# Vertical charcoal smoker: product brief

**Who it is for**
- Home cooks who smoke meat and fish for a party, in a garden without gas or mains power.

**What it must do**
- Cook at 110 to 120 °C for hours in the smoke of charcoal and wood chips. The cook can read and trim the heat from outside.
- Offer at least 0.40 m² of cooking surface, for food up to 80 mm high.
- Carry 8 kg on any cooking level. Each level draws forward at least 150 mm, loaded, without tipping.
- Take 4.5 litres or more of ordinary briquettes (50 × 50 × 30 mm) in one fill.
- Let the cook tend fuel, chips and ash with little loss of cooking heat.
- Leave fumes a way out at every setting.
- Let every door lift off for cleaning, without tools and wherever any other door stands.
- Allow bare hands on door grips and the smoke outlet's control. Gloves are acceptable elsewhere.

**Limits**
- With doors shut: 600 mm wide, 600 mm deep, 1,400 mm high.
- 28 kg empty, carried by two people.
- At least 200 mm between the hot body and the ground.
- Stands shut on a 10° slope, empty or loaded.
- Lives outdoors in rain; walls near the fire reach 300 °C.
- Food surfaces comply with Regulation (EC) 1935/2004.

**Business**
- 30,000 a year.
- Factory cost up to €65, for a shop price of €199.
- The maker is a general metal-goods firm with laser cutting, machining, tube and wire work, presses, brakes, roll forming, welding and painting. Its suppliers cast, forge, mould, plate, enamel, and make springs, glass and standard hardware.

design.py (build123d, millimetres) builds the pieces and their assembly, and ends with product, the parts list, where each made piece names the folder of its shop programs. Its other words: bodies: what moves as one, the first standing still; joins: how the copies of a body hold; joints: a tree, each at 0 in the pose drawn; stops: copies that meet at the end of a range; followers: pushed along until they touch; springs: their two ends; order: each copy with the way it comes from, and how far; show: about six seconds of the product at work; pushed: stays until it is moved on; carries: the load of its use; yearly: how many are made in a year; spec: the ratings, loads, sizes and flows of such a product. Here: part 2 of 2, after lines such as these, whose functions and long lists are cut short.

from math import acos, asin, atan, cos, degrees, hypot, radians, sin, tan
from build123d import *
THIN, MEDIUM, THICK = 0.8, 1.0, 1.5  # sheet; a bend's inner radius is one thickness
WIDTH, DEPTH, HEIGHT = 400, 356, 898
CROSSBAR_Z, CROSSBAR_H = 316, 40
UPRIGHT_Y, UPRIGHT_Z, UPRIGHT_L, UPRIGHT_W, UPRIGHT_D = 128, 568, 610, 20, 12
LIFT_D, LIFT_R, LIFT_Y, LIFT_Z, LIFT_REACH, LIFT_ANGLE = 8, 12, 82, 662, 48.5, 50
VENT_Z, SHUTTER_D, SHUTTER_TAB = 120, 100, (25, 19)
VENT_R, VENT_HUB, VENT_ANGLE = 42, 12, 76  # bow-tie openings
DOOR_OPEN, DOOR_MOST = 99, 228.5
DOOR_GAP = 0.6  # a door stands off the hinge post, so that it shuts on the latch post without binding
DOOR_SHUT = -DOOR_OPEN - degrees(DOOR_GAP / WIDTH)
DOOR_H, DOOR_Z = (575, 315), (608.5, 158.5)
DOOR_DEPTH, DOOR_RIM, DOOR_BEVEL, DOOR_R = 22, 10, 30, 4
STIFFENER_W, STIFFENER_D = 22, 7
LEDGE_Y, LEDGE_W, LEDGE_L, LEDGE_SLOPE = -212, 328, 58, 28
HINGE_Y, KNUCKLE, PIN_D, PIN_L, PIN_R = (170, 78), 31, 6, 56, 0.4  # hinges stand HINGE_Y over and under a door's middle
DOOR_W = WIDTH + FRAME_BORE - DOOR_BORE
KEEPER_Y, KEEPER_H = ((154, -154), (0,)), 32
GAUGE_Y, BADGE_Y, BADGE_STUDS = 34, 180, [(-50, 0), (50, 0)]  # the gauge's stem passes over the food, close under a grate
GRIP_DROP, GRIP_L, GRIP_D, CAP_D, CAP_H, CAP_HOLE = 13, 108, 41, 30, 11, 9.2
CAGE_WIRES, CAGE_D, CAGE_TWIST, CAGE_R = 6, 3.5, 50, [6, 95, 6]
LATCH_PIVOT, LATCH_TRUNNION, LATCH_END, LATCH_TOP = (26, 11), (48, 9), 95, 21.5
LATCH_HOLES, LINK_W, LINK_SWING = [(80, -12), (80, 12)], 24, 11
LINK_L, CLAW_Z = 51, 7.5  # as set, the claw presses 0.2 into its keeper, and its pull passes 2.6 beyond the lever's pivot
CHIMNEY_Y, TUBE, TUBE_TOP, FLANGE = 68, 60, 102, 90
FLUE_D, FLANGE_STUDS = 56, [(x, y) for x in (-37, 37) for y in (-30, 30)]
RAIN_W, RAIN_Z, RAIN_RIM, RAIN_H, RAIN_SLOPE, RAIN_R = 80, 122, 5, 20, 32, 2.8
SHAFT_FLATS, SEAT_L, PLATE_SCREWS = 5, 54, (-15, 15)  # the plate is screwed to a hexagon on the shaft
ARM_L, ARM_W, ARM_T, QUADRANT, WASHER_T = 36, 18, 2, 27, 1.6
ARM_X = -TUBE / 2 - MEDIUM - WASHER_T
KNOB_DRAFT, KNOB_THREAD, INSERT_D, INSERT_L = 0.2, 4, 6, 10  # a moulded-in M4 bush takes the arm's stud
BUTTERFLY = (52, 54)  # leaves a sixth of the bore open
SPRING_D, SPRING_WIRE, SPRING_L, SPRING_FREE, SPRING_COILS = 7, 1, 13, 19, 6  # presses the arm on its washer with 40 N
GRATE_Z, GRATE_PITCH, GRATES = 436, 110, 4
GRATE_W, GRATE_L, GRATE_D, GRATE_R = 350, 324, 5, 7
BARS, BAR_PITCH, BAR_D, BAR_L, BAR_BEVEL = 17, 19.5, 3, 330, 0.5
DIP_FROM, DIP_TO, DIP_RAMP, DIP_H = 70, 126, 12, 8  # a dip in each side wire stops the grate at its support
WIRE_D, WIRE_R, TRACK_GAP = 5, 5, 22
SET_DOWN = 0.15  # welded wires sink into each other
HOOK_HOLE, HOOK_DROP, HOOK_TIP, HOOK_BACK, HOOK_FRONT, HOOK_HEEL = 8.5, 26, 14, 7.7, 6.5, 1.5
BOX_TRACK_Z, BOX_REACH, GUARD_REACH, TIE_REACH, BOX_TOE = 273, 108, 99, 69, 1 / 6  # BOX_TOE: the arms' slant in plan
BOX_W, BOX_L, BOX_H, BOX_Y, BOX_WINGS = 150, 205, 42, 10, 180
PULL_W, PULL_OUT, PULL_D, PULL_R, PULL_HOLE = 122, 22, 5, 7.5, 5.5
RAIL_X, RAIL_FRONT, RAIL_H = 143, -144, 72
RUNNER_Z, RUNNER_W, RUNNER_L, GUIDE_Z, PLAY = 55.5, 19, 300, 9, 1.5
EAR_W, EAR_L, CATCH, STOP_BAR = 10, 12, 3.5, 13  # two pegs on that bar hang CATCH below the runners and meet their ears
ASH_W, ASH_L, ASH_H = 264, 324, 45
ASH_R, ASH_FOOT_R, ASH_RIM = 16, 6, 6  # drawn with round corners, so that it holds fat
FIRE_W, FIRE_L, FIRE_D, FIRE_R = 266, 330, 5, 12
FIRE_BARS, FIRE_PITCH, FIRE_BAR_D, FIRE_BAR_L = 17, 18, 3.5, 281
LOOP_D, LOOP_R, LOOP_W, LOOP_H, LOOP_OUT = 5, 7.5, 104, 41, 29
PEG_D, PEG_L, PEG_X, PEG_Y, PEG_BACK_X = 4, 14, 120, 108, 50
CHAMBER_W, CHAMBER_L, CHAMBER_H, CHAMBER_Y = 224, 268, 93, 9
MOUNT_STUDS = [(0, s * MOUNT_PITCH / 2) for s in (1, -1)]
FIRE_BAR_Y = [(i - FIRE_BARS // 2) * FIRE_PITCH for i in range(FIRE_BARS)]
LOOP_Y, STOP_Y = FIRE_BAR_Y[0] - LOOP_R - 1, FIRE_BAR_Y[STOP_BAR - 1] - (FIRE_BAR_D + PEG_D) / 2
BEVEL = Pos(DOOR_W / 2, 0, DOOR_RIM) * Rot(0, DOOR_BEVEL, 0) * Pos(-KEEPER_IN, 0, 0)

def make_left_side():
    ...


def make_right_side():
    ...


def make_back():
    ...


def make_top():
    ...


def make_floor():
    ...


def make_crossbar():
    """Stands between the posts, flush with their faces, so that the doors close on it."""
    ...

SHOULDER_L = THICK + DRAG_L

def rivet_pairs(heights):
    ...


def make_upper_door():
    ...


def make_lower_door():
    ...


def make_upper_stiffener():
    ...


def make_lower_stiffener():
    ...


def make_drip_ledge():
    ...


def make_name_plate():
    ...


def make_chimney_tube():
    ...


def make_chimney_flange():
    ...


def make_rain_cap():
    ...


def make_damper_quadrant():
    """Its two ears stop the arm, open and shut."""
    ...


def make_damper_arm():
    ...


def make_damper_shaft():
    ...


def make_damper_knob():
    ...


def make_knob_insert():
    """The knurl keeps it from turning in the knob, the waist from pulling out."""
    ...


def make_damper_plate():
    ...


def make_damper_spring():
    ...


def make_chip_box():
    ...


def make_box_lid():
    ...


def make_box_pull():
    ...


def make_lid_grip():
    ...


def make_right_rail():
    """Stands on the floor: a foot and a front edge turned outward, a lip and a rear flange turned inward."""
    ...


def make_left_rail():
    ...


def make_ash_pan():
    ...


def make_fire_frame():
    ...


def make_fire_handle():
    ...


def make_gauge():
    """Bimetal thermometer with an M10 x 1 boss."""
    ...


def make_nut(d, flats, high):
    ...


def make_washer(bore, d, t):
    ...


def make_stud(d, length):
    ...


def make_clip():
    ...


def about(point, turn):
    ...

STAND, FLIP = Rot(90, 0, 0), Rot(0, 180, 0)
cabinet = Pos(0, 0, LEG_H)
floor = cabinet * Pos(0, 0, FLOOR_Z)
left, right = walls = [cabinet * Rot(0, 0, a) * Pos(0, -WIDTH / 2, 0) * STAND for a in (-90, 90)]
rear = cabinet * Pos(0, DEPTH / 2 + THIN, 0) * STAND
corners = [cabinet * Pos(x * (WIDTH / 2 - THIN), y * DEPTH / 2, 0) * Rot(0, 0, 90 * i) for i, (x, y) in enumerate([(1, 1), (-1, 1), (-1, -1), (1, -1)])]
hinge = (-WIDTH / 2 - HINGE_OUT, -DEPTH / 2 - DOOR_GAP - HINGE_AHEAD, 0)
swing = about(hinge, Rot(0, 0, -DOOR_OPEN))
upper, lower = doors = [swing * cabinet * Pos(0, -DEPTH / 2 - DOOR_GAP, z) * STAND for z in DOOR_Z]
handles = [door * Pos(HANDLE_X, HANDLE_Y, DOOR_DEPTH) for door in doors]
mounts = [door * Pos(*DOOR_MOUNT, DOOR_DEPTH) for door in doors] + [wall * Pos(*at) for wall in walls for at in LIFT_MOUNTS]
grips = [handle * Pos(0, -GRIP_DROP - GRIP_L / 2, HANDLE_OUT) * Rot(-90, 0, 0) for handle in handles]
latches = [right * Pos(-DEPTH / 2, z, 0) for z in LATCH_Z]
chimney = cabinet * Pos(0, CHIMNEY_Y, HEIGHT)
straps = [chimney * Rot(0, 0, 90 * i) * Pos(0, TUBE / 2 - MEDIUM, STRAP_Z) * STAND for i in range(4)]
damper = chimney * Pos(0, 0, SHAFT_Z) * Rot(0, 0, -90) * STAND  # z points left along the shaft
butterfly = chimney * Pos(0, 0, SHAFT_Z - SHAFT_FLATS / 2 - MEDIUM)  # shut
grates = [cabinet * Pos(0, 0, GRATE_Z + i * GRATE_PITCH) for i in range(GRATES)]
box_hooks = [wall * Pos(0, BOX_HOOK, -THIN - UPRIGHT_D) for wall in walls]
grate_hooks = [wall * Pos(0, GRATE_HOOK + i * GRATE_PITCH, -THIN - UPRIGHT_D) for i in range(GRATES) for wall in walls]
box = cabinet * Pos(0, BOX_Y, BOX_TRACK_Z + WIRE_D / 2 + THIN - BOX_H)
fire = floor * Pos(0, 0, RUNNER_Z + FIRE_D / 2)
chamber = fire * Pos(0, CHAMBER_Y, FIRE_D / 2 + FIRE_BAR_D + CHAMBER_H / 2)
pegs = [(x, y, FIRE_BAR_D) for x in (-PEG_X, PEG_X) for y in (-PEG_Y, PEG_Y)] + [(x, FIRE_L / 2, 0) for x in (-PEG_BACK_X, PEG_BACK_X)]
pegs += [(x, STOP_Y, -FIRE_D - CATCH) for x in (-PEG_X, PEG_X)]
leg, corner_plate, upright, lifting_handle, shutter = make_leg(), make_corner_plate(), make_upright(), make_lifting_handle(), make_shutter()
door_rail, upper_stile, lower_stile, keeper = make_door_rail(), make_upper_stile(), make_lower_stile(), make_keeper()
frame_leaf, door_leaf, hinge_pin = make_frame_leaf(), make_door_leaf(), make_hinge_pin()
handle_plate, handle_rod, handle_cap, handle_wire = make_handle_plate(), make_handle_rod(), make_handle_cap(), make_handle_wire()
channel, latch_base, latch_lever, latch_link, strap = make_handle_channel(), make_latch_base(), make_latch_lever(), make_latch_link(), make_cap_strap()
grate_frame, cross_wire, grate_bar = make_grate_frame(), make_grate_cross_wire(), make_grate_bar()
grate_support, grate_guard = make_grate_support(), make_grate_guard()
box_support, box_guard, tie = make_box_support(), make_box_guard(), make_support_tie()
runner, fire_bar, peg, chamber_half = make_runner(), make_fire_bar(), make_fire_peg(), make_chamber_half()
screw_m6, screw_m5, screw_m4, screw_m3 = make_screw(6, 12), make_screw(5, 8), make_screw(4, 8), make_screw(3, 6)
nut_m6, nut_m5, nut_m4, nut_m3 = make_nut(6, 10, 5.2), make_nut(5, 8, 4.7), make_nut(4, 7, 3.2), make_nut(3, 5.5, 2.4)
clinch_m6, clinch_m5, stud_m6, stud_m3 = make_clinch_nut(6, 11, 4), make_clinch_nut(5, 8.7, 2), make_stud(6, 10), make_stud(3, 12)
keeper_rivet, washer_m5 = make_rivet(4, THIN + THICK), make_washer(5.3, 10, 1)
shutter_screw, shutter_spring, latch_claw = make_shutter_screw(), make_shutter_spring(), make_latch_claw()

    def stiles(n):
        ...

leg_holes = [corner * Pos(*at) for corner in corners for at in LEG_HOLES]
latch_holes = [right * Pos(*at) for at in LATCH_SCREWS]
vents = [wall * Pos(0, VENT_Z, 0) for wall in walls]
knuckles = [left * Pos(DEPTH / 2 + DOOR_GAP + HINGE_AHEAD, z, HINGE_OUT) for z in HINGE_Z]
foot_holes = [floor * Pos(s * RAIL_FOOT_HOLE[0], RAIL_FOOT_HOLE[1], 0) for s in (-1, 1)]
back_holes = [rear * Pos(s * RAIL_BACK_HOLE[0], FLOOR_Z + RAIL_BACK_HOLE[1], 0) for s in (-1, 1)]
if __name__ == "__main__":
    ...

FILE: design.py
    flange_studs, mount_studs = [chimney * Pos(*at) for at in FLANGE_STUDS], [mount * Pos(*at) for mount in mounts for at in MOUNT_STUDS]
    badge = upper * Pos(0, BADGE_Y, DOOR_DEPTH)
    stiffener_z = DOOR_DEPTH - THIN - STIFFENER_D

    links = [latch * about((LATCH_TRUNNION[0], 0, LATCH_TRUNNION[1]), Rot(0, LINK_SWING, 0)) for latch in latches]
    tie_x = UPRIGHT_Y - BOX_TOE * TIE_REACH - 0.4
    bar_z = FIRE_D / 2 + FIRE_BAR_D / 2

    assembly = Compound(children=[
        floor * FLIP * make_floor(),  # Floor-1
        left * make_left_side(),  # Left side-1
        right * make_right_side(),  # Right side-1
        rear * make_back(),  # Back-1
        cabinet * Pos(0, THIN, HEIGHT) * FLIP * make_top(),  # Top-1
        cabinet * Pos(0, -DEPTH / 2, CROSSBAR_Z) * Rot(-90, 0, 0) * make_crossbar(),  # Crossbar-1
        *[wall * Pos(x, UPRIGHT_Z, -THIN - UPRIGHT_D) * upright for wall in walls for x in (-UPRIGHT_Y, UPRIGHT_Y)],  # Upright
        *[corner * corner_plate for corner in corners],  # Corner plate
        *[hole * Pos(0, 0, THICK) * clinch_m6 for hole in leg_holes],  # Leg nut
        *[corner * leg for corner in corners],  # Leg
        *[hole * Pos(0, 0, -THICK) * FLIP * screw_m6 for hole in leg_holes],  # Leg screw
        *[wall * Pos(0, LIFT_Z, 0) * lifting_handle for wall in walls],  # Lifting handle
        *[vent * shutter for vent in vents],  # Shutter
        *[vent * Pos(0, 0, THICK) * shutter_spring for vent in vents],  # Shutter spring
        *[vent * shutter_screw for vent in vents],  # Shutter screw
        *[vent * Pos(0, 0, -THIN) * FLIP * washer_m5 for vent in vents],  # Shutter washer
        *[vent * Pos(0, 0, -THIN - 1) * FLIP * nut_m5 for vent in vents],  # Lock nut
        *[knuckle * Pos(0, -KNUCKLE / 2, 0) * frame_leaf for knuckle in knuckles],  # Frame leaf
        *[knuckle * Pos(0, -KNUCKLE, 0) * Rot(-90, 0, 0) * hinge_pin for knuckle in knuckles],  # Hinge pin
        *[swing * knuckle * Pos(0, KNUCKLE / 2, 0) * door_leaf for knuckle in knuckles],  # Door leaf
        upper * make_upper_door(),  # Upper door-1
        lower * make_lower_door(),  # Lower door-1
        *[door * Rot(0, 0, a) * Pos(0, -h / 2, 0) * door_rail for door, h in zip(doors, DOOR_H) for a in (0, 180)],  # Door rail
        *[place * upper_stile for place in stiles(0)],  # Upper stile
        *[place * lower_stile for place in stiles(1)],  # Lower stile
        upper * Pos(0, 0, stiffener_z) * make_upper_stiffener(),  # Upper stiffener-1
        lower * Pos(0, 0, stiffener_z) * make_lower_stiffener(),  # Lower stiffener-1
        upper * Pos(0, LEDGE_Y, DOOR_DEPTH - 2 * THIN) * make_drip_ledge(),  # Drip ledge-1
        *[swing * latch * Pos(-DOOR_GAP, 0, (DOOR_W - WIDTH) / 2) * keeper for latch in latches],  # Keeper
        *[door * BEVEL * Pos(x, y, THICK) * keeper_rivet for door, ys in zip(doors, KEEPER_Y) for x, y in rivet_pairs(ys)],  # Keeper rivet
        upper * Pos(0, GAUGE_Y, DOOR_DEPTH) * make_gauge(),  # Gauge-1
        upper * Pos(0, GAUGE_Y, stiffener_z) * FLIP * make_nut(10, 16, 5),  # Gauge nut-1
        badge * make_name_plate(),  # Name plate-1
        *[badge * Pos(x, y, MEDIUM) * FLIP * stud_m3 for x, y in BADGE_STUDS],  # Name plate stud
        *[badge * Pos(x, y, -THIN) * FLIP * nut_m3 for x, y in BADGE_STUDS],  # Name plate nut
        *[mount * handle_plate for mount in mounts],  # Handle plate
        *[mount * Pos(0, 0, -THIN) * FLIP * channel for mount in mounts],  # Handle channel
        *[handle * handle_rod for handle in handles],  # Handle rod
        *[grip * Rot(0, a, 0) * Pos(0, 0, GRIP_L / 2) * handle_cap for grip in grips for a in (0, 180)],  # Handle cap
        *[grip * Rot(0, 0, 360 * i / CAGE_WIRES) * handle_wire for grip in grips for i in range(CAGE_WIRES)],  # Handle wire
        *[stud * Pos(0, 0, THICK) * FLIP * stud_m6 for stud in flange_studs + mount_studs],  # Stud
        *[stud * Pos(0, 0, -THIN) * FLIP * nut_m6 for stud in flange_studs],  # Stud nut
        *[stud * Pos(0, 0, -2 * THIN) * FLIP * nut_m6 for stud in mount_studs],  # Stud nut
        *[latch * latch_base for latch in latches],  # Latch base
        *[latch * latch_lever for latch in latches],  # Latch lever
        *[link * latch_link for link in links],  # Latch link
        *[link * latch_claw for link in links],  # Latch claw
        *[hole * Pos(0, 0, THICK) * screw_m4 for hole in latch_holes],  # Latch screw
        *[hole * Pos(0, 0, -THIN) * FLIP * nut_m4 for hole in latch_holes],  # Latch nut
        chimney * make_chimney_flange(),  # Chimney flange-1
        chimney * make_chimney_tube(),  # Chimney tube-1
        chimney * Pos(0, 0, RAIN_Z) * make_rain_cap(),  # Rain cap-1
        *[place * strap for place in straps],  # Cap strap
        damper * Pos(0, 0, TUBE / 2) * make_damper_quadrant(),  # Damper quadrant-1
        damper * Pos(0, 0, TUBE / 2 + MEDIUM) * make_washer(6.4, 18, WASHER_T),  # Friction washer-1
        damper * Pos(0, 0, -ARM_X) * make_damper_arm(),  # Damper arm-1
        damper * Pos(0, -ARM_L, -ARM_X) * make_stud(KNOB_THREAD, 10),  # Knob stud-1
        damper * Pos(0, -ARM_L, ARM_T - ARM_X) * FLIP * make_knob_insert(),  # Knob insert-1
        damper * Pos(0, -ARM_L, ARM_T - ARM_X) * make_damper_knob(),  # Damper knob-1
        damper * Pos(0, 0, ARM_T - ARM_X) * FLIP * make_damper_shaft(),  # Damper shaft-1
        butterfly * make_damper_plate(),  # Damper plate-1
        *[butterfly * Pos(x, 0, 0) * FLIP * screw_m3 for x in PLATE_SCREWS],  # Plate screw
        damper * Pos(0, 0, -TUBE / 2) * FLIP * make_damper_spring(),  # Damper spring-1
        damper * Pos(0, 0, -TUBE / 2 - SPRING_L) * FLIP * make_clip(),  # Damper clip-1
        *[hook * grate_support for hook in grate_hooks],  # Grate support
        *[hook * grate_guard for hook in grate_hooks],  # Grate guard
        *[grate * grate_frame for grate in grates],  # Grate frame
        *[grate * Rot(0, -90, 0) * cross_wire for grate in grates],  # Grate cross wire
        *[grate * Pos((i - BARS // 2) * BAR_PITCH, 0, (GRATE_D + BAR_D) / 2 - SET_DOWN) * STAND * grate_bar for grate in grates for i in range(BARS)],  # Grate bar
        *[hook * box_support for hook in box_hooks],  # Box support
        *[hook * box_guard for hook in box_hooks],  # Box guard
        *[hook * Pos(x, TRACK_GAP / 2 - HOOK_DROP, -TIE_REACH) * STAND * tie for hook in box_hooks for x in (-tie_x, tie_x)],  # Support tie
        box * make_chip_box(),  # Chip box-1

        box * Pos(0, -BOX_L / 2, BOX_H / 2) * make_box_pull(),  # Box pull-1
        box * Pos(0, 0, BOX_H) * make_box_lid(),  # Box lid-1
        box * Pos(0, 0, BOX_H + THIN) * Rot(0, 0, 90) * make_lid_grip(),  # Lid grip-1
        floor * Pos(-RAIL_X, 0, 0) * make_left_rail(),  # Left rail-1
        floor * Pos(RAIL_X, 0, 0) * make_right_rail(),  # Right rail-1
        *[floor * Pos(0, RAIL_FRONT + RUNNER_L / 2, 0) * Rot(0, 0, a) * Pos(-RAIL_X, 0, 0) * runner for a in (0, 180)],  # Runner
        *[hole * Pos(0, 0, -MEDIUM) * FLIP * clinch_m5 for hole in foot_holes],  # Floor nut
        *[hole * Pos(0, 0, MEDIUM) * screw_m5 for hole in foot_holes],  # Rail screw
        *[hole * Pos(0, 0, THIN + MEDIUM) * screw_m5 for hole in back_holes],  # Rail screw
        *[hole * FLIP * nut_m5 for hole in back_holes],  # Rail nut

        floor * Pos(0, DEPTH / 2 - MEDIUM - ASH_RIM - ASH_L / 2, ASH_H) * FLIP * make_ash_pan(),  # Ash pan-1
        fire * Rot(0, 0, 90) * make_fire_frame(),  # Fire frame-1
        *[fire * Pos(0, y, bar_z) * Rot(0, 90, 0) * fire_bar for y in FIRE_BAR_Y],  # Fire bar
        fire * Pos(0, LOOP_Y, (FIRE_D - LOOP_D) / 2) * make_fire_handle(),  # Fire handle-1
        *[fire * Pos(x, y, z + FIRE_D / 2 + PEG_L / 2) * peg for x, y, z in pegs],  # Fire peg
        *[chamber * Rot(0, 0, a) * Pos(0, MEDIUM - CHAMBER_W / 2, 0) * STAND * chamber_half for a in (-90, 90)],  # Chamber half
    ])


def copies(name, *numbers):
    return [f"{name}-{n}" for n in numbers or [1]]


def run(name, count, group=0):
    """The copies of one of several like groups."""
    return copies(name, *range(group * count + 1, (group + 1) * count + 1))


def made(material, finish, *names):
    return {name: {"folder": name.lower().replace(" ", "_"), "material": material, "finish": finish} for name in names}


def bought(standard, *names, **more):
    return {name: {"bought": standard, **more} for name in names}


def join(how, pieces, *others):
    return [[piece, other, how] for piece in pieces for other in others]


def pairs(how, pieces, others):
    return [[piece, others[i * len(others) // len(pieces)], how] for i, piece in enumerate(pieces)]


def put(pieces, way=None, travel=30, **more):
    return {"put": pieces, **({"from": list(way), "travel": travel} if way else {}), **more}


def group(name, *steps):
    return {"group": name, "steps": list(steps)}


def at(place, *point):
    return list((place * Pos(*point)).position)


X, Y, Z = Vector(1, 0, 0), Vector(0, 1, 0), Vector(0, 0, 1)
OUT, ALONG = Plane(upper).z_dir, Plane(upper).x_dir  # square to an open door, and toward its free edge
SLANT = Plane(upper * BEVEL).z_dir
SIDES, RAILS, DOORS = ["Left side-1", "Right side-1"], ["Left rail-1", "Right rail-1"], ["Upper door-1", "Lower door-1"]
KEEPERS, RIVETS = [run("Keeper", 2), ["Keeper-3"]], [run("Keeper rivet", 4), run("Keeper rivet", 2, 2)]
STILES, INNERS = [run("Upper stile", 2), run("Lower stile", 2)], [["Upper stiffener-1", "Drip ledge-1", "Handle channel-1"], ["Lower stiffener-1", "Handle channel-2"]]
FITTINGS = ["Gauge-1", "Gauge nut-1", "Name plate-1", *run("Name plate stud", 2), *run("Name plate nut", 2)]
CHAMBER = run("Chamber half", 2)
PEG_BARS = [FIRE_BAR_Y.index(y) + 1 for _, y, _ in pegs[:4]]
GRATE_TRAVEL = UPRIGHT_Y + DIP_FROM - GRATE_R * tan(atan(DIP_H / DIP_RAMP) / 2)
FIRE_TRAVEL = STOP_Y - PEG_D / 2 - RAIL_FRONT - EAR_L


def door_copies(n):
    return [DOORS[n], *STILES[n], *INNERS[n], *KEEPERS[n], *RIVETS[n], *run("Door rail", 2, n), *run("Door leaf", 2, n), *run("Handle plate", 1, n),
            *run("Handle rod", 1, n), *run("Handle cap", 2, n), *run("Handle wire", CAGE_WIRES, n), *run("Stud", 2, n + 2), *run("Stud nut", 2, n + 2)]


def door_joins(n):
    rod, caps = f"Handle rod-{n + 1}", run("Handle cap", 2, n)
    return [*join("weld", STILES[n] + INNERS[n] + run("Door rail", 2, n) + run("Door leaf", 2, n), DOORS[n]),
            *join("weld", [f"Handle plate-{n + 1}", *caps], rod), *join("weld", run("Handle wire", CAGE_WIRES, n), *caps)]


def studded(n, way):
    return group(f"plate {n + 1}", put(run("Handle plate", 1, n)), put(run("Stud", 2, n + 2), way))


def door_steps(n):
    top, bottom = run("Handle cap", 2, n)
    fittings = [put(["Gauge-1"], OUT, 60), put(["Gauge nut-1"], -OUT, 60), put(["@name plate"], OUT), put(run("Name plate nut", 2), -OUT, 60)]
    return [studded(n, OUT),
            group(f"handle {n + 1}", put([f"@plate {n + 1}"]), put(run("Handle rod", 1, n), OUT),
                  put([top], -Z, 130), put(run("Handle wire", CAGE_WIRES, n), -Z, 130), put([bottom], -Z)),
            group(f"door {n + 1}", put([DOORS[n]]), put(run("Door leaf", 2, n), -ALONG), put(KEEPERS[n], ALONG), put(RIVETS[n], SLANT),
                  put(INNERS[n], -OUT, 60), put(STILES[n], -OUT, 60), put(run("Door rail", 2, n), -OUT, 60),
                  put([f"@handle {n + 1}"], OUT), put(run("Stud nut", 2, n + 2), -OUT, 60), *(fittings if n == 0 else []))]


def wall_steps(n, way):
    """What is screwed to a side wall; way points outward."""
    inside = {"path": [list(-40 * way), list(-400 * Y)]}
    plates = 2 * n + 2, 2 * n + 3
    return [*[studded(i, way) for i in plates],
            group(f"lifting handle {n + 1}", put(run("Lifting handle", 1, n)), put([f"@plate {i + 1}" for i in plates], -way)),
            put([f"@lifting handle {n + 1}"], way), put(run("Stud nut", 4, n + 2), **inside),
            put(run("Shutter", 1, n), way), put(run("Shutter spring", 1, n), way), put(run("Shutter screw", 1, n), way, 40),
            put(run("Shutter washer", 1, n), **inside), put(run("Lock nut", 1, n), **inside)]


def hook_in(name, hook, lift):
    """A support goes tips first into its holes, and swings down."""
    plane = Plane(hook)
    turn = {"at": at(hook, 0, WIRE_R, MEDIUM), "axis": list(plane.x_dir), "angle": 95}
    return put([f"@{name}"], turn=turn, path=[list(-40 * plane.z_dir), list(lift * Z), list(-400 * Y)])


def hinge_joint(name, on, point, axis, **more):
    return {"name": name, "type": "hinge", "on": on, "moves": name, "at": list(point), "axis": list(axis), **more}


def slide_joint(name, place, reach, **more):
    return {"name": name, "type": "slide", "on": "cabinet", "moves": name, "at": at(place, 0, 0, 0), "axis": list(-Y), "range": reach, **more}


def latched(lever, lift=0):
    """The levers at that angle, with the claws lying on their keepers or lifted off them by so many degrees."""
    x, z = [b - a for a, b in zip(LATCH_PIVOT, LATCH_TRUNNION)]
    rise = x * sin(radians(lever)) + z * cos(radians(lever)) - z
    link = lever - LINK_SWING - degrees(asin(rise / LINK_L)) + lift
    return {f"{part} {n}": angle for n in (1, 2, 3) for part, angle in (("lever", lever), ("link", link))}


POWDER, ENAMEL, STAINLESS = "#222224 paint", "#1c1c1e paint", "stainless steel 304"
product = {
    "name": "Two-door vertical charcoal smoker",
    "yearly": 30000,
    "pieces": {
        **made("steel DC01", POWDER, "Floor", "Left side", "Right side", "Back", "Top", "Crossbar", "Upright", "Corner plate", "Leg", "Shutter",
               "Frame leaf", "Door leaf", "Upper door", "Lower door", "Door rail", "Upper stile", "Lower stile", "Upper stiffener",
               "Lower stiffener", "Drip ledge", "Keeper", "Handle plate", "Handle channel", "Handle cap", "Chimney flange", "Rain cap",
               "Cap strap", "Damper quadrant", "Left rail", "Right rail", "Runner"),
        **made("steel DC04ED", ENAMEL, "Chip box", "Box lid", "Ash pan", "Chamber half"),
        **made("mild steel S235", ENAMEL, "Box pull", "Lid grip"),
        **made("mild steel S235", POWDER, "Chimney tube", "Lifting handle"),
        **made("cold-heading steel C10C", POWDER, "Hinge pin", "Handle rod", "Handle wire", "Grate support", "Grate guard"),
        **made("cold-heading steel C10C", "chrome", "Grate frame", "Grate cross wire", "Grate bar", "Box support", "Box guard", "Support tie",
               "Fire frame", "Fire bar", "Fire handle", "Fire peg"),
        **made(STAINLESS, STAINLESS, "Name plate", "Damper shaft", "Damper arm", "Damper plate", "Damper spring", "Shutter screw", "Shutter spring"),
        **made("bakelite", "#161616 plastic", "Damper knob"),
        **bought("ISO7045 M6x12", "Leg screw", finish="blackened steel"),
        **bought("ISO7045 M5x8", "Rail screw", material=STAINLESS, finish=STAINLESS),
        **bought("ISO7045 M4x8", "Latch screw", finish="blackened steel"),
        **bought("ISO7045 M3x6", "Plate screw", material=STAINLESS, finish=STAINLESS),
        **bought("ISO4032 M6", "Stud nut", finish="blackened steel"),
        **bought("ISO4032 M5", "Rail nut", "Lock nut", material=STAINLESS, finish=STAINLESS),
        **bought("ISO4032 M4", "Latch nut", finish="blackened steel"),
        **bought("ISO4032 M3", "Name plate nut", material=STAINLESS, finish=STAINLESS),
        **bought("ISO4035 M10x1", "Gauge nut", material=STAINLESS, finish=STAINLESS),
        **bought("CLINCH M6", "Leg nut"),
        **bought("CLINCH M5", "Floor nut"),
        **bought("STUD M6x10", "Stud", finish=POWDER),
        **bought("STUD M4x10", "Knob stud", material="stainless steel 420", finish=STAINLESS),  # hardened, to clinch in stainless sheet
        **bought("STUD M3x12", "Name plate stud", material="stainless steel 420", finish=STAINLESS),
        **bought("knurled bush for moulding in, M4 x 10", "Knob insert", material="brass", finish="brass",
                 threads=[{"male": False, "d": KNOB_THREAD, "pitch": 0.7, "from": [0, 0, 0], "to": [0, 0, -INSERT_L]}]),
        **bought("RIVET 4x2.3", "Keeper rivet", finish=POWDER),
        **bought("ISO7089 M5", "Shutter washer", material=STAINLESS, finish=STAINLESS),
        **bought("large washer ISO 7093, 6.4 x 18 x 1.6", "Friction washer", material=STAINLESS, finish=STAINLESS),
        **bought("DIN6799 3.2", "Damper clip", material=STAINLESS, finish=STAINLESS),
        **bought("adjustable toggle latch, 100 mm", "Latch base", "Latch lever", "Latch link", material="steel", finish=POWDER),
        **bought("adjustable toggle latch, 100 mm", "Latch claw", material="spring steel", finish=POWDER, flexible=True),
        **bought("bimetal smoker thermometer 50 to 300 C, M10x1", "Gauge", material=STAINLESS, finish=STAINLESS, grams=60,
                 threads=[{"male": True, "d": 10, "pitch": 1, "from": [0, 0, 0], "to": [0, 0, -16]}]),
    },
    "bodies": {
        "cabinet": ["Floor-1"],
        "upper door": door_copies(0) + FITTINGS,
        "lower door": door_copies(1),
        "damper": ["Damper shaft-1", "Damper arm-1", "Knob stud-1", "Knob insert-1", "Damper knob-1", "Damper plate-1", *run("Plate screw", 2), "Damper clip-1"],
        **{f"shutter {n}": [f"Shutter-{n}"] for n in (1, 2)},
        **{f"lever {n}": [f"Latch lever-{n}"] for n in (1, 2, 3)},
        **{f"link {n}": [f"Latch link-{n}", f"Latch claw-{n}"] for n in (1, 2, 3)},
        **{f"grate {n + 1}": run("Grate frame", 1, n) + run("Grate cross wire", 1, n) + run("Grate bar", BARS, n) for n in range(GRATES)},
        "chip box": ["Chip box-1", "Box pull-1", "Box lid-1", "Lid grip-1"],
        "charcoal grate": ["Fire frame-1", "Fire handle-1", *run("Fire bar", FIRE_BARS), *run("Fire peg", len(pegs)), *CHAMBER],
        "ash pan": ["Ash pan-1"],
    },
    # No weld is a full seam: laps are spot welded, the doors' frames and the cap's straps plug welded through their holes,
    # wire crossings resistance welded, and the rest take short TIG fillets
    # Nuts and studs that are listed as pressed are clinched: the sheet flows into their grooves
    "joins": [
        *join("weld", [*SIDES, "Back-1"], "Floor-1", "Top-1"), *join("weld", SIDES, "Back-1", "Crossbar-1"),
        *pairs("weld", run("Upright", 4), SIDES), *pairs("weld", copies("Handle channel", 3, 4, 5, 6), SIDES), *join("weld", run("Corner plate", 4), "Floor-1"),
        *pairs("press", copies("Stud", *range(5, 17)), run("Handle plate", 6)), *pairs("weld", copies("Handle plate", 3, 4, 5, 6), run("Lifting handle", 2)),
        *pairs("press", run("Leg nut", 8), run("Corner plate", 4)), *join("press", run("Floor nut", 2), "Floor-1"),
        *join("weld", run("Frame leaf", 4), "Left side-1"), *pairs("weld", run("Hinge pin", 4), run("Frame leaf", 4)),
        *door_joins(0), *door_joins(1), *join("press", run("Name plate stud", 2), "Name plate-1"),
        *join("press", run("Stud", 4), "Chimney flange-1"), *join("weld", ["Chimney flange-1", "Damper quadrant-1"], "Chimney tube-1"),
        *join("weld", run("Cap strap", 4), "Rain cap-1", "Chimney tube-1"), ["Damper arm-1", "Damper shaft-1", "weld"],
        ["Knob stud-1", "Damper arm-1", "press"], ["Damper knob-1", "Knob insert-1", "overmould"],  # the knob is screwed on with thread locker
        *pairs("weld", run("Grate guard", 8), run("Grate support", 8)), *pairs("weld", run("Box guard", 2), run("Box support", 2)),
        *pairs("weld", run("Support tie", 4), run("Box support", 2)), *pairs("weld", run("Support tie", 4), run("Box guard", 2)),
        # The supports do not lie on the uprights: they hook through their holes, where their weight keeps them
        *[j for n in (0, 1) for j in join("rests", [f"Box support-{n + 1}", *copies("Grate support", *range(n + 1, 9, 2))], *run("Upright", 2, n))],
        *pairs("weld", run("Grate cross wire", GRATES), run("Grate frame", GRATES)),
        *pairs("weld", run("Grate bar", GRATES * BARS), run("Grate frame", GRATES)),
        *pairs("weld", run("Grate bar", GRATES * BARS), run("Grate cross wire", GRATES)),
        ["Box pull-1", "Chip box-1", "weld"], ["Lid grip-1", "Box lid-1", "weld"], ["Box lid-1", "Chip box-1", "rests"],
        *pairs("weld", run("Runner", 2), RAILS), *join("weld", run("Fire bar", FIRE_BARS) + run("Fire peg", 2, 2), "Fire frame-1"),
        *pairs("weld", run("Fire peg", 4), copies("Fire bar", *PEG_BARS)), *join("weld", run("Fire peg", 2, 3), f"Fire bar-{STOP_BAR}"),
        *join("weld", [*run("Fire bar", FIRE_BARS), "Fire frame-1"], "Fire handle-1"),
        # The chamber stands loose on every bar under it; three are named for each half
        [*CHAMBER, "weld"], *join("rests", CHAMBER[:1], *copies("Fire bar", 2, 9, 15)), *join("rests", CHAMBER[1:], *copies("Fire bar", 4, 10, 17)),
    ],
    "joints": [
        # The lower door lifts off once it is turned 90 degrees away from the upper one. Neither has a check strap: swung right round, its hinge leaves meet the wall
        *[hinge_joint(name, "cabinet", hinge, -Z, range=[DOOR_SHUT, DOOR_MOST - DOOR_OPEN], lifts_off=True) for name in ("upper door", "lower door")],
        hinge_joint("damper", "cabinet", at(damper, 0, 0, 0), -X, range=[0, 90], holds_by=["Friction washer-1", "Damper arm-1"]),
        *[hinge_joint(f"shutter {n}", "cabinet", at(wall, 0, VENT_Z, 0), X, holds_by=[f"Shutter spring-{n}", f"Shutter-{n}"]) for n, wall in enumerate(walls, 1)],
        # Raising a lever slackens its link, which rides on the keeper and can then be swung clear
        *[hinge_joint(f"lever {n}", "cabinet", at(latch, LATCH_PIVOT[0], 0, LATCH_PIVOT[1]), -Z, range=[0, 90]) for n, latch in enumerate(latches, 1)],
        *[hinge_joint(f"link {n}", f"lever {n}", at(latch, LATCH_TRUNNION[0], 0, LATCH_TRUNNION[1]), Z, slack=True) for n, latch in enumerate(latches, 1)],
        # A grate stops where its dips meet the supports, the charcoal grate at the runners' ears; lifted over these, they pull right out
        *[slide_joint(f"grate {n}", grate, [0, GRATE_TRAVEL], lifts_off=True) for n, grate in enumerate(grates, 1)],
        slide_joint("charcoal grate", fire, [-5.8, FIRE_TRAVEL], lifts_off=True),
        slide_joint("chip box", box, [BOX_Y + BOX_L / 2 - DEPTH / 2, 300], comes_out=True, lifts_off=True),
        slide_joint("ash pan", floor, [0, 360], comes_out=True, lifts_off=True),
    ],
    "stops": [
        {"joint": "upper door", "at": DOOR_SHUT, "between": ["Upper stile-2", "Right side-1"]},
        {"joint": "lower door", "at": DOOR_SHUT, "between": ["Lower stile-2", "Right side-1"]},
        *[{"joint": f"{name} door", "at": DOOR_MOST - DOOR_OPEN, "between": [f"Door leaf-{n}", "Left side-1"]} for name, n in (("upper", 1), ("lower", 3))],
        *[{"joint": "damper", "at": angle, "between": ["Damper arm-1", "Damper quadrant-1"]} for angle in (0, 90)],
        *[{"joint": f"lever {n}", "at": angle, "between": [f"Latch lever-{n}", f"Latch base-{n}"]} for n in (1, 2, 3) for angle in (0, 90)],
        {"joint": "charcoal grate", "at": FIRE_TRAVEL, "between": ["Fire peg-7", "Runner-1"]},
    ],
    "followers": [{"joint": f"link {n}", "between": [f"Latch claw-{n}", "Right side-1"], "pushed": True} for n in (1, 2, 3)],
    "springs": [{"copy": "Damper spring-1", "from": ["cabinet", at(damper, 0, 0, -TUBE / 2)], "to": ["damper", at(damper, 0, 0, -TUBE / 2 - SPRING_L)]},
                *[{"copy": f"Shutter spring-{n}", "from": ["cabinet", at(wall, 0, VENT_Z, SHOULDER_L)], "to": [f"shutter {n}", at(wall, 0, VENT_Z, THICK)]}
                  for n, wall in enumerate(walls, 1)]],
    # Each welded unit is coated before anything is screwed or hung on it. The damper's plate goes into the coated chimney from below, edge first.
    "order": [
        *[group(f"corner {n + 1}", put(run("Corner plate", 1, n)), put(run("Leg nut", 2, n), Z)) for n in range(4)],
        group("left wall", put(["Left side-1"]), put(run("Upright", 2) + run("Handle channel", 2, 1), X),
              put(run("Frame leaf", 4), -X), put(run("Hinge pin", 4), path=[[0, 0, -60], [-30, 0, 0]])),
        group("right wall", put(["Right side-1"]), put(run("Upright", 2, 1) + run("Handle channel", 2, 2), -X)),
        put(["Floor-1"]), put(run("Floor nut", 2), -Z), put([f"@corner {n}" for n in (1, 2, 3, 4)], -Z),
        put(["Back-1"], Y), put(["@left wall"], -X), put(["@right wall"], X), put(["Crossbar-1"], -Y), put(["Top-1"], Z),
        put(run("Leg", 4), -Z), put(run("Leg screw", 8), -Z, 250),
        *[group(f"rail {n + 1}", put([rail]), put(run("Runner", 1, n), way)) for n, (rail, way) in enumerate(zip(RAILS, (X, -X)))],
        put(["@rail 1", "@rail 2"], -Y, 400), put(run("Rail screw", 2), path=[[0, 0, 90], [0, -100, 0]]),
        put(run("Rail screw", 2, 1), -Y, 400), put(run("Rail nut", 2), Y),
        group("cap", put(["Rain cap-1"]), put(run("Cap strap", 4), -Z)),
        group("knob", put(["Knob insert-1"]), put(["Damper knob-1"], -X)),
        group("damper", put(["Damper arm-1"]), put(["Knob stud-1"], X), put(["Damper shaft-1"], -X, 90), put(["Friction washer-1"], X, 90)),
        group("chimney", put(["Chimney flange-1"]), put(run("Stud", 4), Z), put(["Chimney tube-1"], Z), put(["Damper quadrant-1"], -X),
              put(["@cap"], Z), put(["@damper"], -X, 100),
              put(["Damper plate-1"], turn={"at": at(butterfly, BUTTERFLY[0] / 2, 0, MEDIUM), "axis": list(-Y), "angle": 90},
                  path=[[-BUTTERFLY[0] / 2, 0, 0], [0, 0, -120]]),
              put(run("Plate screw", 2), -Z, 120),
              put(["Damper spring-1"], X), put(["Damper clip-1"], Z, 70), put(["@knob"], -X)),
        put(["@chimney"], Z), put(run("Stud nut", 4), path=[[0, 0, -40], [0, -400, 0]]),
        *wall_steps(0, -X), *wall_steps(1, X),
        *[put([f"Latch {part}-{n}" for part in ("base", "lever", "link", "claw")], X, 70) for n in (1, 2, 3)],
        put(run("Latch screw", 6), X, 70), put(run("Latch nut", 6), path=[[-40, 0, 0], [0, -400, 0]]),
        group("name plate", put(["Name plate-1"]), put(run("Name plate stud", 2), OUT)),
        *door_steps(1), put(["@door 2"], path=[[0, 0, 28], list(300 * OUT)]),
        *door_steps(0), put(["@door 1"], path=[[0, 0, 28], list(300 * OUT)]),
        *[group(f"box track {n + 1}", put(run("Box support", 1, n)), put(run("Support tie", 2, n), Z), put(run("Box guard", 1, n), way, 130))
          for n, way in enumerate((-X, X))],
        *[group(f"track {n + 1}", put(run("Grate support", 1, n)), put(run("Grate guard", 1, n), Z)) for n in range(2 * GRATES)],
        *[hook_in(f"box track {n}", hook, 120) for n, hook in enumerate(box_hooks, 1)],
        *[hook_in(f"track {n}", hook, 5) for n, hook in enumerate(grate_hooks, 1)],
        put(["Ash pan-1"], -Y, 400),
        group("chamber", put(CHAMBER[:1]), put(CHAMBER[1:], Z, 100)),
        group("charcoal grate", put(["Fire handle-1"]), put(["Fire frame-1"], -Z), put(run("Fire bar", FIRE_BARS), Z, 60),
              put(run("Fire peg", len(pegs)), Z), put(["@chamber"], Z, 60)),
        put(["@charcoal grate"], path=[[0, 0, CATCH + 0.3], [0, -400, 0]]),
        group("lid", put(["Box lid-1"]), put(["Lid grip-1"], Z)),
        group("chip box", put(["Chip box-1"]), put(["Box pull-1"], -Y, turn={"at": at(box, 0, THIN - BOX_L / 2, BOX_H / 2 - PULL_R), "axis": list(X), "angle": 90}),
              put(["@lid"], Z)),
        put(["@chip box"], -Y, 400),
        *[group(f"grate {n + 1}", put(run("Grate frame", 1, n)), put(run("Grate cross wire", 1, n), Z), put(run("Grate bar", BARS, n), Z)) for n in range(GRATES)],
        *[put([f"@grate {n + 1}"], path=[[0, -GRATE_TRAVEL, 0], list(1.1 * Vector(0, -DIP_RAMP, DIP_H)), [0, -200, 0]]) for n in range(GRATES)],
    ],
    "show": [
        {"move": {"charcoal grate": FIRE_TRAVEL, "chip box": 90, "grate 3": GRATE_TRAVEL}, "seconds": 1},
        {"move": {"charcoal grate": 0, "chip box": 0, "grate 3": 0, **latched(70, 30)}, "seconds": 1},
        {"move": {"upper door": DOOR_SHUT, "lower door": DOOR_SHUT}, "seconds": 1.6},
        *[{"move": latched(lever), "seconds": 0.2} for lever in (70, 45, 28, 14, 0)],
        {"move": {"damper": 60, "shutter 1": 45, "shutter 2": 45}, "seconds": 1.4},
    ],
    "carries": [{"on": run("Grate bar", BARS, n), "newtons": 100} for n in range(GRATES)],

    "spec": {
        "size": [None, None, 1275],
        "grams": 25000,
        "loads": [{"on": f"Lifting handle-{n}", "newtons": 125, "way": list(Z)} for n in (1, 2)],
        "work": [{"drive": "damper", "by": "finger", "out": "damper", "travel": 90}],
        "flows": [{"of": "air", "in": at(right, 0, VENT_Z + (VENT_R + VENT_HUB) / 2, -30), "out": at(chimney, 0, TUBE / 4, TUBE_TOP - 8),
                   "open": {"upper door": DOOR_SHUT, "lower door": DOOR_SHUT, "damper": 90}, "bore": 20}],
    },
}
